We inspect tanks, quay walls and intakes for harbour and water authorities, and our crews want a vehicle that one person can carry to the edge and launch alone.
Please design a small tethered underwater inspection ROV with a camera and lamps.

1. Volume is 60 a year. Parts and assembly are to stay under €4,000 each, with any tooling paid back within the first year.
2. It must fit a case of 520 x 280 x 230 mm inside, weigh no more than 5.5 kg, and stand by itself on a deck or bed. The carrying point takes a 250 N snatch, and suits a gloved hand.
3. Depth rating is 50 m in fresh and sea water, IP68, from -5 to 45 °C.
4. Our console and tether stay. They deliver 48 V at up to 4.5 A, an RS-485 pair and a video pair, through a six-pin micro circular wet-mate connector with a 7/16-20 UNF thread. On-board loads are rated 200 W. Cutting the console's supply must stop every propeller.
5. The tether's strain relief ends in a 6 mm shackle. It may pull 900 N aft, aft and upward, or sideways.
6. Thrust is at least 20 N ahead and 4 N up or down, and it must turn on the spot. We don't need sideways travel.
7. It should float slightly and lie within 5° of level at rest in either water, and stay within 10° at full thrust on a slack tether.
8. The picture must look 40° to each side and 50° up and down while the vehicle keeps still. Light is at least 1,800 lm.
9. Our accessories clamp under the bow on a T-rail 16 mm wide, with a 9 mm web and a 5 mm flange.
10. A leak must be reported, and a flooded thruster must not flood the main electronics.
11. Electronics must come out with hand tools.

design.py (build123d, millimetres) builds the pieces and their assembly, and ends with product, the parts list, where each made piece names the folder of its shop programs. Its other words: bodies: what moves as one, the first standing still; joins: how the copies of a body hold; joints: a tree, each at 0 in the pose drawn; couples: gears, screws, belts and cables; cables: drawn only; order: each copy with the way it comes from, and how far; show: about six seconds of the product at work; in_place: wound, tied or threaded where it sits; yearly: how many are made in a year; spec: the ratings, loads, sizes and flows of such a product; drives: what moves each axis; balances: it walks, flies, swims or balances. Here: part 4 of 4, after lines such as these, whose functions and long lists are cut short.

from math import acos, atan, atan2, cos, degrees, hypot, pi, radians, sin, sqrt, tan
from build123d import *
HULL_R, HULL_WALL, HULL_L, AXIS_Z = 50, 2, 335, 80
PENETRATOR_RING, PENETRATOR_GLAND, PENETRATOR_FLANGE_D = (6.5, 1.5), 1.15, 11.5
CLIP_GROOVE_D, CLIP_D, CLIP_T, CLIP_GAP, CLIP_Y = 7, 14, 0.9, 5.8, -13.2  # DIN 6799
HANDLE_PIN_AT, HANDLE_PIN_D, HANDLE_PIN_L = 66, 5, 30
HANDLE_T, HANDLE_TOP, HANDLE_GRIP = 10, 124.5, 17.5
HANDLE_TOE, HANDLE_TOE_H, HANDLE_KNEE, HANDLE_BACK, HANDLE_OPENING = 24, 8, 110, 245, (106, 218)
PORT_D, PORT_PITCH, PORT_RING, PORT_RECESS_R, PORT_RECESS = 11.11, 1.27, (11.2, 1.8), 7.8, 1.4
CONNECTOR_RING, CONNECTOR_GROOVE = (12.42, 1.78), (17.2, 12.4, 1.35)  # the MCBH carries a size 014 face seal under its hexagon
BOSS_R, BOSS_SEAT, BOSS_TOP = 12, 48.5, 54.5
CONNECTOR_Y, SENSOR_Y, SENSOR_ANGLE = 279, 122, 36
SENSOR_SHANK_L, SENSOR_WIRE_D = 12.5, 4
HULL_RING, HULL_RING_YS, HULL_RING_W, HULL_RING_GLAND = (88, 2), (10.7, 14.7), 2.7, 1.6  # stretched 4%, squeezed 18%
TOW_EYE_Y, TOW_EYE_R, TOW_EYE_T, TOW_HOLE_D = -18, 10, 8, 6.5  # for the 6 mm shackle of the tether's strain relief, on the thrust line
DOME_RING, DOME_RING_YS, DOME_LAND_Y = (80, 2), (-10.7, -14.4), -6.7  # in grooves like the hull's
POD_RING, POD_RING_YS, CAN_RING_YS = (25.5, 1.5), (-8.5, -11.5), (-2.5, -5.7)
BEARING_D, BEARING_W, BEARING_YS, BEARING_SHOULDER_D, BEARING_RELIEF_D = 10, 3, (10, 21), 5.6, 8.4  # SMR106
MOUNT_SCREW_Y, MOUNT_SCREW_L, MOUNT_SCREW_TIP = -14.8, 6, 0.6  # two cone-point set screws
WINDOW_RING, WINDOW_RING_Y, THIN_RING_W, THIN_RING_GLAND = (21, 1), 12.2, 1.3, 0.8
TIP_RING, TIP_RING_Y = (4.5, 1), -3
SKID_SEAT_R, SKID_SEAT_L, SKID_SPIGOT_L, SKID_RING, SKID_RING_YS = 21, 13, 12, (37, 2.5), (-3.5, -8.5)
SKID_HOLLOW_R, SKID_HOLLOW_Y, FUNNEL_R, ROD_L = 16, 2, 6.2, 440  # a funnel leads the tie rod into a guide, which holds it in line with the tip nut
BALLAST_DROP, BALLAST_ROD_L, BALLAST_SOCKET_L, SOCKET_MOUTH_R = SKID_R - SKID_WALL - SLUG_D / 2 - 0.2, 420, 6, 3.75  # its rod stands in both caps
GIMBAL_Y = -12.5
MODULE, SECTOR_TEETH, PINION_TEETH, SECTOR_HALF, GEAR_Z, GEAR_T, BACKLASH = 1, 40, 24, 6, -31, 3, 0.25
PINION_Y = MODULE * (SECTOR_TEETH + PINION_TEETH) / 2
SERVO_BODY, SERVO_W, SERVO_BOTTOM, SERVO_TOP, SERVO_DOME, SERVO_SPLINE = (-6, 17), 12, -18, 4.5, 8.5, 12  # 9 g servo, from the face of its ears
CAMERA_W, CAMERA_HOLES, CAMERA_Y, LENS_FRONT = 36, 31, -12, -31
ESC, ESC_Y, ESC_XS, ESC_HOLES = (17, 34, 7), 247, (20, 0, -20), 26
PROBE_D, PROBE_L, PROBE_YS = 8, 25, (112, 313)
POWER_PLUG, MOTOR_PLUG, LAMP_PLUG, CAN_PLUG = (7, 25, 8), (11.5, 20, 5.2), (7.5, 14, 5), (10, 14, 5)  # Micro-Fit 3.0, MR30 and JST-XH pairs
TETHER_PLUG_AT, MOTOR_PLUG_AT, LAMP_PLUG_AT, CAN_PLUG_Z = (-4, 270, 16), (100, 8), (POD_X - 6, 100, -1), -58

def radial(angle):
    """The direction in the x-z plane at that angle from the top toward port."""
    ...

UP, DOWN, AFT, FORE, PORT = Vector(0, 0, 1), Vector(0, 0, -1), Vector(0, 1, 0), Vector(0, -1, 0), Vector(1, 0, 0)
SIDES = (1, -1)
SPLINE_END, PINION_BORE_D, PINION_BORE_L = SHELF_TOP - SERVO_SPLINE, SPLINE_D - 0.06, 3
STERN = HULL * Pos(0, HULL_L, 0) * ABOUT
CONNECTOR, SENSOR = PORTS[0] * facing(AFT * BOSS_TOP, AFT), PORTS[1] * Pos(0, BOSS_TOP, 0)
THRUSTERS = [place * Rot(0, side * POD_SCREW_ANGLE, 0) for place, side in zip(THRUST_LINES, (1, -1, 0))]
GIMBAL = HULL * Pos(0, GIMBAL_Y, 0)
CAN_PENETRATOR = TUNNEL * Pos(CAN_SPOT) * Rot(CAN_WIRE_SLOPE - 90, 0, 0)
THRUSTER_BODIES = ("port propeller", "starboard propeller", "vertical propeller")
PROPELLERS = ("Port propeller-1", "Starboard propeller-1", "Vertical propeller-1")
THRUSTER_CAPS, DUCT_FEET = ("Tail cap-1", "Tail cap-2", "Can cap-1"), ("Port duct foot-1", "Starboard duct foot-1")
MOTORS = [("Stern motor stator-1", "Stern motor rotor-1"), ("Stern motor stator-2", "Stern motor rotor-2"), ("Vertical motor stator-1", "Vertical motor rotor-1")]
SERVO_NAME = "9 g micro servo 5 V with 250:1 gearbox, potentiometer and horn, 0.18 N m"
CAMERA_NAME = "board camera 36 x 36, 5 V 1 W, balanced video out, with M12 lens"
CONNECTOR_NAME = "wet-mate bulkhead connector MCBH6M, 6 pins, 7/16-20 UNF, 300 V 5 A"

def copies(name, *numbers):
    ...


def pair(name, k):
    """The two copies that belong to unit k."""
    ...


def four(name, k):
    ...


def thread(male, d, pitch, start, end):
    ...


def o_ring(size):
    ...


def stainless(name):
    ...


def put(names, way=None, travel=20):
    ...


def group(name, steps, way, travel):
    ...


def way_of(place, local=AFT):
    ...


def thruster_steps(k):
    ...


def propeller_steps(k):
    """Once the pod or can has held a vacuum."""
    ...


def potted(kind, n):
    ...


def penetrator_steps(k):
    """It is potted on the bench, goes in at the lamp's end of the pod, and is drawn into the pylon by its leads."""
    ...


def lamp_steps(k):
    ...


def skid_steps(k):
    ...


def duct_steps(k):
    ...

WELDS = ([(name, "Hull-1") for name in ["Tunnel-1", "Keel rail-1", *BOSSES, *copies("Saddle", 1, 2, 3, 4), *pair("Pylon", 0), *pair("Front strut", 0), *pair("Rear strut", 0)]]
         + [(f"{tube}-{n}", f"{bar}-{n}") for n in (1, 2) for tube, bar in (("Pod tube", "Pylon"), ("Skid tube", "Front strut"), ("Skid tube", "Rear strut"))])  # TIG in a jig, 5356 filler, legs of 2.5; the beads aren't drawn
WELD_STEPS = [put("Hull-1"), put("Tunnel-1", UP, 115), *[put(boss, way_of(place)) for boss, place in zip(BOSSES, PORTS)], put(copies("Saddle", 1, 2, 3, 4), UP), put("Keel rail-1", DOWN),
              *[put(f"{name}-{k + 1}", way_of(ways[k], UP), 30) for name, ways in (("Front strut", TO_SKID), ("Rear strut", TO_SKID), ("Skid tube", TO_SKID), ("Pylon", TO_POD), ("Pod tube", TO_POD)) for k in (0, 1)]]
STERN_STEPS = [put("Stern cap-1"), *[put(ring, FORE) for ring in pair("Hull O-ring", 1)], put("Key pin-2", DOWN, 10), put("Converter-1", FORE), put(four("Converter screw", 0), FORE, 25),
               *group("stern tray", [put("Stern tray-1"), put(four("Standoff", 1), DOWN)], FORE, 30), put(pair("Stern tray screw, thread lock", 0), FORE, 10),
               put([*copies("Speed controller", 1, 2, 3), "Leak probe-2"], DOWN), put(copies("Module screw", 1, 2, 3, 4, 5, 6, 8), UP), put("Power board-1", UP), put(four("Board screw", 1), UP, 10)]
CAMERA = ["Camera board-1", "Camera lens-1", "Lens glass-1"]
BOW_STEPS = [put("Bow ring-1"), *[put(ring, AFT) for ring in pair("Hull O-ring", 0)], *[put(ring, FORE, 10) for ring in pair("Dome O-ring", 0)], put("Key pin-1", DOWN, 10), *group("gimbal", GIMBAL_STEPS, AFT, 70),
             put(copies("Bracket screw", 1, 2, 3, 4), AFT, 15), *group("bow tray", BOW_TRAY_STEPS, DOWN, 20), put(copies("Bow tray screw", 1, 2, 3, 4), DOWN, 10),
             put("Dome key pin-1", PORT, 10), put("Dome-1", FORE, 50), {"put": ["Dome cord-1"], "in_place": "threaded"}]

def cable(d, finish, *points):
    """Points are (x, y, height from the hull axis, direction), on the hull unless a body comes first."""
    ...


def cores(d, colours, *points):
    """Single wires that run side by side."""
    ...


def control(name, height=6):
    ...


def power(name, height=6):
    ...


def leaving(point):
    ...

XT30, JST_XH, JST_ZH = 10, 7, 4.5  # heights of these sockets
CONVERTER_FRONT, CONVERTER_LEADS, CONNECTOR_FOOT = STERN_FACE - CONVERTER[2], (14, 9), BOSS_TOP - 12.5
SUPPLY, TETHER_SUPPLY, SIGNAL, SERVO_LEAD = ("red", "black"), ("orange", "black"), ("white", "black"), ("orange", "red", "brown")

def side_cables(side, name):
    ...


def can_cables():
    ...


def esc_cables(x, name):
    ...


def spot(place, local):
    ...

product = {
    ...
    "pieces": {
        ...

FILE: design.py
        "Servo horn": {"bought": SERVO_NAME, "finish": "#48484a plastic", "material": "PA6", "grams": 0.3},
        "Camera board": {"bought": CAMERA_NAME, "finish": "#1f9a2c plastic", "material": "FR4", "grams": 7},
        "Camera lens": {"bought": CAMERA_NAME, "finish": "#5a5a5e plastic", "material": "ABS", "grams": 6},
        "Lens glass": {"bought": CAMERA_NAME, "finish": "#a9a236 plastic", "material": "glass", "grams": 0.2},
        "Tether connector": {"bought": CONNECTOR_NAME, "finish": "stainless steel", "material": "stainless steel 316", "grams": 20, "threads": [thread(True, PORT_D, PORT_PITCH, (0, 0, 0), (0, 0, -12.5))]},
        "Connector boot": {"bought": CONNECTOR_NAME, "finish": "#404043 plastic", "material": "rubber CR", "grams": 6},
        "Connector pin": {"bought": CONNECTOR_NAME, "finish": "#c4c29a paint", "material": "brass", "grams": 0.3},
        "Depth sensor": {"bought": "pressure sensor capsule 9.5 x 4, 10 bar absolute, I2C, 3.3 V", "finish": "#4a4a4c plastic", "material": "stainless steel 316", "grams": 2},
        "Vent plug": {**stainless("hex socket vent plug 7/16-20 UNF with a relief valve that opens outward at 0.3 bar"), "grams": 12, "threads": [thread(True, PORT_D, PORT_PITCH, (0, 0, -PORT_RECESS), (0, 0, -9))]},
        "Anode": {"bought": "zinc button anode 20 x 5", "finish": "zinc", "material": "zinc", "grams": 11},  # its screw's thread is kept bare, and bonds it to the frame
        "Converter": {"bought": "isolated DC/DC converter, quarter brick, 48 V to 13.8 V, 200 W, with heat plate and leads", "finish": "black plastic", "material": "aluminium", "grams": 70},
        "Speed controller": {"bought": "brushless speed controller, reversible, 7 to 18 V 12 A, with settable current limit and heat plate", "finish": "#2455a4 plastic", "material": "aluminium", "grams": 11,
                             "threads": [thread(False, 2.5, 0.45, (0, side * ESC_HOLES / 2, 0), (0, side * ESC_HOLES / 2, -5)) for side in SIDES]},
        "Leak probe": {"bought": "two-pin leak probe 8 x 25, 3.3 V", "finish": "white plastic", "material": "acetal (POM)", "grams": 2, "threads": [thread(False, 2.5, 0.45, (0, 0, 0), (0, 0, -5))]},
        "Locking cord": {"bought": "nylon locking cord 2 x 300 with pull tab", "finish": "black plastic", "material": "PA6", "grams": 1},
        "Dome cord": {"bought": "nylon locking cord 1.5 x 200 with pull tab", "finish": "#d0d0cc plastic", "material": "PA6", "grams": 0.6},
        "Thruster leak probe": {"bought": "self-adhesive sponge-tip leak probe 4 x 10 x 2 on its lead, 3.3 V", "finish": "white plastic", "material": "FR4", "grams": 0.2},
        **{name: {"bought": "marine epoxy potting compound", "finish": "black plastic", "material": "resin"} for name in ("Pod potting", "Can potting")},
        "Lamp sleeve": {"bought": "silicone cable bush 6 x 4.6", "finish": "black rubber", "material": "silicone"},
        "Lamp thermal switch": {"bought": "bimetal thermal switch 9 x 5, normally closed, opens at 60 °C, 2.5 A, insulated, with leads", "finish": "black plastic", "material": "steel", "grams": 1},
        "Vertical motor plug": {"bought": "JST-XH three-pin plug and socket, 3 A", "finish": "white plastic", "material": "PA6", "grams": 0.9},
        "Power plug": {"bought": "Micro-Fit 3.0 two-pin plug and socket, 7 A", "finish": "black plastic", "material": "PA6", "grams": 2},
        "Motor plug": {"bought": "MR30 three-pin plug and socket, 15 A", "finish": "yellow plastic", "material": "PA6", "grams": 2.5},
        "Lamp plug": {"bought": "JST-XH two-pin plug and socket, 3 A", "finish": "white plastic", "material": "PA6", "grams": 0.6},
        **{name: {**o_ring(size), "bought": f"O-ring {size[0]} x {size[1]}, NBR 70"} for name, size in (("Hull O-ring", HULL_RING), ("Dome O-ring", DOME_RING))},  # drawn stretched by 4%, as fitted
        "Pod O-ring": o_ring(POD_RING), "Window O-ring": o_ring(WINDOW_RING),
        "Skid O-ring": o_ring(SKID_RING), "Tip O-ring": o_ring(TIP_RING), "Port O-ring": o_ring(PORT_RING), "Connector O-ring": o_ring(CONNECTOR_RING),
        "Cover O-ring": o_ring(POD_RING), "Penetrator O-ring": o_ring(PENETRATOR_RING),
        "Penetrator clip": {"bought": f"DIN6799 {CLIP_GROOVE_D}", "material": "stainless spring steel 301", "finish": "stainless steel"},
        "Mount screw, thread lock": {**stainless("ISO4027 M3x6 cone-point set screw"), "threads": [thread(True, 3, 0.5, (0, 0, 0), (0, 0, (3 - MOUNT_SCREW_TIP) / 2 - MOUNT_SCREW_L))]},
        "Test port washer": stainless("bonded sealing washer M3, 3.6 x 7.5 x 1, with NBR lip"),
        "Test port screw, nylon patch": stainless("ISO4762 M3x6"),
        "Cover screw, thread lock": stainless("ISO4762 M3x8"),
        "Handle pin": stainless(f"ISO2338 {HANDLE_PIN_D}x{HANDLE_PIN_L}"),
        "Coupling screw, thread lock": stainless("ISO4026 M3x3"),
        "Pod screw, nylon patch": stainless("ISO7380 M3x5"),
        "Anode screw, nylon patch": stainless("ISO7380 M4x12"),
        "Grille screw, nylon patch": stainless("ISO7380 M3x6"),
        "Can screw, thread lock": stainless("ISO4762 M3x6"),
        "Motor screw, thread lock": stainless("ISO4762 M2.5x6"),
        "Module screw": stainless("ISO4762 M2.5x6"),
        "Bracket screw": stainless("ISO4762 M2.5x8"),
        "Duct screw, thread lock": stainless("ISO4762 M3x22"),  # its lock is a plastic-safe coat, dried on before fitting: an anaerobic one would crack the ABS foot
        "Stern tray screw, thread lock": stainless("ISO4762 M3x6"),
        "Board screw": stainless("ISO4762 M3x6"),
        "Converter screw": stainless("ISO4762 M3x18"),
        "Lamp screw": stainless("ISO4762 M2x8"),
        "Spline screw": stainless("ISO4762 M2x8"),
        "Pivot screw": stainless("TAPPING 2.2x9.5"),
        "Servo screw": stainless("TAPPING 2.2x6.5"),
        "Camera screw": stainless("TAPPING 2.2x6.5"),
        "Bow tray screw": stainless("TAPPING 2.2x6.5"),
        "Propeller washer": stainless("ISO7089 M3"),
        "Propeller nut": stainless("ISO10511 M3"),
        "Rod nut": stainless("ISO10511 M4"),
        "Ballast rod": stainless(f"ROD M4x{BALLAST_ROD_L}"),
        "Tie rod": stainless(f"ROD M3x{ROD_L}"),
        "Drive pin": stainless("ISO2338 1.5x8"),
        "Key pin": stainless("ISO2338 2x6"),
        "Dome key pin": stainless("ISO2338 2x8"),
        "Standoff": {"bought": "STANDOFF M3x8"},
        "Duct insert": {"bought": "INSERT M3x5"},
    },
    "bodies": {
        "hull": ["Hull-1"],
        **{body: [PROPELLERS[k], MOTORS[k][1], *pair("Bearing inner ring", k), *[f"{name}-{k + 1}" for name in ("Propeller shaft", "Coupling", "Coupling screw, thread lock", "Drive pin", "Propeller washer", "Propeller nut")]]
           for k, body in enumerate(THRUSTER_BODIES)},
        "pinion": ["Pan pinion-1", "Servo output-1", "Spline screw-1"],
        "gimbal frame": ["Gimbal frame-1", "Servo output-2", "Servo horn-1", "Spline screw-2", *pair("Pivot bush", 0), *pair("Pivot screw", 0)],
        "camera": ["Camera carrier-1", "Servo case-2", "Pivot bush-3", "Pivot screw-3", *CAMERA, *pair("Servo screw", 1), *copies("Camera screw", 1, 2, 3, 4)],
    },
    "joins": [
        *[[a, b, "weld"] for a, b in WELDS],
        *[[ring, f"Propeller shaft-{k + 1}", "press"] for k in range(3) for ring in pair("Bearing inner ring", k)],  # journals js5, drawn at size
        *[[seal, THRUSTER_CAPS[k], "press"] for k in range(3) for seal in pair("Lip seal", k)],  # put on over a fitting sleeve; their lips are drawn as they lie on the shaft
        *[[f"Standoff-{n}", "Bow tray-1" if n < 5 else "Stern tray-1", "press"] for n in range(1, 9)],  # self-clinching
        *[[each, DUCT_FEET[k], "press"] for k in (0, 1) for each in four("Duct insert", k)],  # knurled and heat-set
        *[[DUCT_FEET[k], f"Duct-{k + 1}", "glue"] for k in (0, 1)],  # solvent cement, in a jig that sets the bore true to the foot
        *[[f"Lamp sleeve-{n}", f"Lamp bezel-{n}", "press"] for n in (1, 2)],  # soft and oversize, and drawn as fitted
        *[[f"Lamp thermal switch-{n}", f"Lamp bezel-{n}", "glue"] for n in (1, 2)],  # heat-conducting epoxy
        *[[f"{kind} potting-{n}", f"{kind} penetrator-{n}", "glue"] for kind, n in (("Pod", 1), ("Pod", 2), ("Can", 1))],
        *[[f"Thruster leak probe-{k + 1}", floor, "glue"] for k, floor in enumerate(("Pod tube-1", "Pod tube-2", "Can cover-1"))],  # by their adhesive backs
        ["Servo output-1", "Pan pinion-1", "press"],  # on the teeth of the spline, under its screw; the spline is drawn round
        ["Key pin-1", "Bow ring-1", "press"], ["Key pin-2", "Stern cap-1", "press"], ["Dome key pin-1", "Bow ring-1", "press"],
        *[[f"Handle pin-{k + 1}", saddle, "press"] for k in (0, 1) for saddle in pair("Saddle", k)],
        *[[f"Lamp reflector-{n}", f"Lamp window-{n}", "glue"] for n in (1, 2)],  # neutral silicone
        ["Depth sensor-1", "Sensor housing-1", "glue"],  # potted in epoxy
        ["Camera lens-1", "Camera board-1", "glue"], ["Lens glass-1", "Camera lens-1", "glue"],  # screwed and locked, as the camera is sold
        *[["Connector boot-1", each, "glue"] for each in ["Tether connector-1", *copies("Connector pin", 1, 2, 3, 4, 5, 6)]],  # vulcanised on, as the connector is sold
    ],
    "joints": [
        *[{"name": body, "type": "hinge", "on": "hull", "moves": body, "at": spot(THRUSTERS[k], AFT * BEARING_YS[1]), "axis": list(way_of(THRUSTERS[k]))} for k, body in enumerate(THRUSTER_BODIES)],
        {"name": "camera pan", "type": "hinge", "on": "hull", "moves": "gimbal frame", "at": list(GIMBAL.position), "axis": [0, 0, 1], "range": [-45, 45]},
        {"name": "camera tilt", "type": "hinge", "on": "gimbal frame", "moves": "camera", "at": list(GIMBAL.position), "axis": [1, 0, 0], "range": [-60, 60]},
        {"name": "pinion", "type": "hinge", "on": "hull", "moves": "pinion", "at": spot(GIMBAL, Vector(0, PINION_Y, SPLINE_END)), "axis": [0, 0, 1]},
    ],
    "couples": [{"follows": "pinion", "drive": "camera pan", "ratio": -SECTOR_TEETH / PINION_TEETH, "between": ["Pan pinion-1", "Gimbal frame-1"]}],
    "drives": [
        # At 3300 rpm a stern propeller takes 0.09 N m and its seals 0.01; the motor gives 0.028 x 4.4 x 0.9. The controllers' current limit sets the peak.
        *[{"joint": body, "by": list(motor), "rated": rated, "peak": peak, "speed": 6 * rpm}
          for body, motor, (rated, peak, rpm) in zip(THRUSTER_BODIES, MOTORS, ((0.11, 0.13, 3300), (0.11, 0.13, 3300), (0.06, 0.07, 3000)))],
        {"joint": "camera pan", "by": ["Servo case-1", "Servo output-1"], "rated": 0.12, "peak": 0.25, "speed": 90},
        {"joint": "camera tilt", "by": ["Servo case-2", "Servo output-2"], "rated": 0.08, "peak": 0.18, "speed": 90},
    ],
    # Rails: 48 V 4.5 A from the tether, fused in the console, to the converter; 13.8 V 14.5 A from the converter to the power board, which draws 13.6 A at most:
    # thruster rail 13.8 V 11.3 A at peak, behind the high-side switch; two lamps of 0.7 A; 5 V 2 A from the power board; 3.3 V 0.1 A on the control board.
    # Each motor: its speed controller, by three cores, without their bullet plugs at the controller; a stern motor's are twisted, and drawn as one blue lead
    # Each controller: a red and black XT30 lead and a white and black signal lead from the power board.
    # Lamps: a constant-current sink each on the power board, with a thermal switch in the black lead behind the lamp. Servos, camera, depth sensor and bow leak probe: the control board. The leak probes of stern, pods and can: the power board, and on by the link cable.
    # Plugs of one kind share one pin-out: tether PH 4, camera PH 5, depth sensor ZH 4, servos PH 3, link PH 10, lamps XH 2, probes and controllers' signals PH 2.
    # The 48 V lead has the only Micro-Fit pair, so it fits no socket of the 13.8 V side.
    # Stop: the tether is the only source, so the console's button, which cuts it, drops all rails. The watchdog opens the thruster switch.
    # Leads are potted in their penetrators and threaded before they get their plugs. Hull, pods and can are four sealed rooms, each with a vacuum port and a leak probe.
    # Their loops let either tray come out of the hull, and each plug out of its pod.
    "cables": [
        *side_cables(1, "port"), *side_cables(-1, "starboard"), *can_cables(),
        *[lead for x, name in zip(ESC_XS, ("port", "vertical", "starboard")) for lead in esc_cables(x, name)],
        *cores(1.6, TETHER_SUPPLY, (2, CONNECTOR_Y, CONNECTOR_FOOT, DOWN), (6, 266, 32, FORE), (6, 244, 30, FORE), (1, 234, 23, DOWN), (-4, 246, 16, AFT), (*TETHER_PLUG_AT, AFT)),
        *cores(1.6, TETHER_SUPPLY, (*(Vector(TETHER_PLUG_AT) + AFT * POWER_PLUG[1]), AFT), (-CONVERTER_LEADS[0], CONVERTER_FRONT, CONVERTER_LEADS[1], AFT)),
        *cores(2.4, SUPPLY, (CONVERTER_LEADS[0], CONVERTER_FRONT, CONVERTER_LEADS[1], FORE), power("supply", XT30)),
        cable(3, "grey", (-2, CONNECTOR_Y, CONNECTOR_FOOT, DOWN), (-12, 262, 29, FORE), (-37, 190, 19, FORE), (-37, 145, 19, FORE), (-22, 110, 32, FORE), (-16, 66, 34, FORE), (-3, 54, 34, PORT), (10, 66, 32, AFT), (13, 104, 18, AFT), control("tether")),
        cable(4, "grey", leaving(power("link")), (-32, 236, 12, FORE), (-39, 190, 10, FORE), (-39, 145, 10, FORE), (-36, 72, 18, FORE), (-23, 58, 23, PORT), (-10, 72, 22, AFT), (-8, 102, 16, AFT), control("link")),
        cable(2.5, "black", (*list(radial(SENSOR_ANGLE) * (BOSS_TOP - SENSOR_SHANK_L - 1) + AFT * SENSOR_Y), -radial(SENSOR_ANGLE)), (20, 108, 25, FORE), (20, 58, 30, FORE), (27, 48, 22, Vector(1, 0, -1)), (33, 58, 14, AFT), (29, 88, 10, AFT), control("depth", JST_ZH)),
        *cores(1, SIGNAL, (PROBE_D / 2, PROBE_YS[0], -30, PORT), (30, 98, -27, PORT), (38, 90, -18, UP), (38, 84, 0, UP), control("leak")),
        *cores(1, SIGNAL, (-PROBE_D / 2, PROBE_YS[1], -30, -PORT), (-32, 312, -26, -PORT), (-40, 310, -17, UP), (-34, 307, 3, PORT), power("leak")),
        *cores(1, SERVO_LEAD, (SERVO_BODY[1], GIMBAL_Y + PINION_Y, -2, PORT), (24, 30, 2, AFT), (16, 50, 6, AFT), control("pan")),
        *cores(1, SERVO_LEAD, ("camera", -2, GIMBAL_Y + SERVO_W / 2, 6, AFT), (-2, 18, 14, AFT), (0, 40, 22, AFT), control("tilt")),
        cable(2.5, "black", ("camera", -8.5, GIMBAL_Y + CAMERA_Y, 0, AFT), ("camera", -8.5, GIMBAL_Y + 2, 0, AFT), (-13, 18, 10, AFT), (-13, 40, 20, AFT), control("camera")),
    ],
    "order": [
        *WELD_STEPS,  # then the seats are cut, and the frame is anodised and painted; all O-rings go in with silicone grease
        *[step for k in range(2) for step in penetrator_steps(k)],
        {"group": "can penetrator", "steps": [*potted("Can", 1), put("Penetrator O-ring-5", -way_of(CAN_PENETRATOR), 10)]}, put("@can penetrator", way_of(CAN_PENETRATOR), 165),  # by a box spanner over its leads
        *[step for k in range(3) for step in thruster_steps(k)],
        put("Vertical motor plug-1", DOWN), *group("can cover", [put("Can cover-1"), put("Thruster leak probe-3", UP), put("Cover O-ring-1", UP, 10)], DOWN, 20), put(pair("Cover screw, thread lock", 0), DOWN, 12),
        *[step for k in range(2) for step in lamp_steps(k) + skid_steps(k)],
        *[step for k in range(3) for step in propeller_steps(k)],
        put("Connector O-ring-1", UP), put(["Tether connector-1", "Connector boot-1", *copies("Connector pin", 1, 2, 3, 4, 5, 6)], UP),
        put("Port O-ring-1", way_of(SENSOR)), *group("depth sensor", [put("Sensor housing-1"), put("Depth sensor-1", way_of(SENSOR))], way_of(SENSOR), 20),
        put("Power plug-1", AFT, 70), *group("stern", STERN_STEPS, AFT, 130), {"put": ["Locking cord-2"], "in_place": "threaded"},  # the plug is mated as the tray goes in
        *group("bow", BOW_STEPS, FORE, 135), {"put": ["Locking cord-1"], "in_place": "threaded"},
        put("Port O-ring-2", AFT), put("Vent plug-1", AFT),
        *[step for k in (0, 1) for step in duct_steps(k)],
        put("Tunnel grille-1", UP, 30), *[put(f"Grille screw, nylon patch-{k + 1}", PORT * side, 15) for k, side in enumerate(SIDES)],
        put("Handle-1", UP, 30), put(pair("Handle pin", 0), PORT, 35),
    ],
    "show": [
        {"light": True, "seconds": 0.4},
        {"move": {"vertical propeller": -720, "camera tilt": 55}, "seconds": 1.2},
        {"move": {"port propeller": 1080, "starboard propeller": -1080, "vertical propeller": -1080, "camera tilt": -45}, "seconds": 1.5, "steady": True},
        {"move": {"port propeller": 360, "starboard propeller": -1800, "camera pan": 42, "camera tilt": 0}, "seconds": 1.2},
        {"move": {"port propeller": 1080, "starboard propeller": -1080, "camera pan": -42}, "seconds": 1.2},
        {"move": {"port propeller": 1800, "starboard propeller": -1800, "vertical propeller": 0, "camera pan": 0}, "seconds": 1},
    ],
    # The mass is an estimate: the 4855 g of fresh water that the vehicle displaces, less 1%. The ballast is wound along its rods until it floats level.
    # For sea water each rod takes three more trim weights, one ahead of the slugs and two behind them.
    "spec": {"grams": 4800, "depth_m": 50, "volts": 48, "watts": 200, "ip": 68, "celsius": [-5, 45],
             # The tether's strain relief is shackled to the stern cap's eye, and may pull aft, upward or sideways. The handle is snatched with five times the weight.
             "loads": [*[{"on": "Stern cap-1", "newtons": 900, "way": way, "at": spot(STERN, AFT * TOW_EYE_Y)} for way in ([0, 1, 0], [0, 0.7, 0.7], [1, 0, 0])],
                       {"on": "Handle-1", "newtons": 250, "way": [0, 0, 1], "at": [0, sum(HANDLE_OPENING) / 2, AXIS_Z + HANDLE_TOP - HANDLE_GRIP]}]},
}
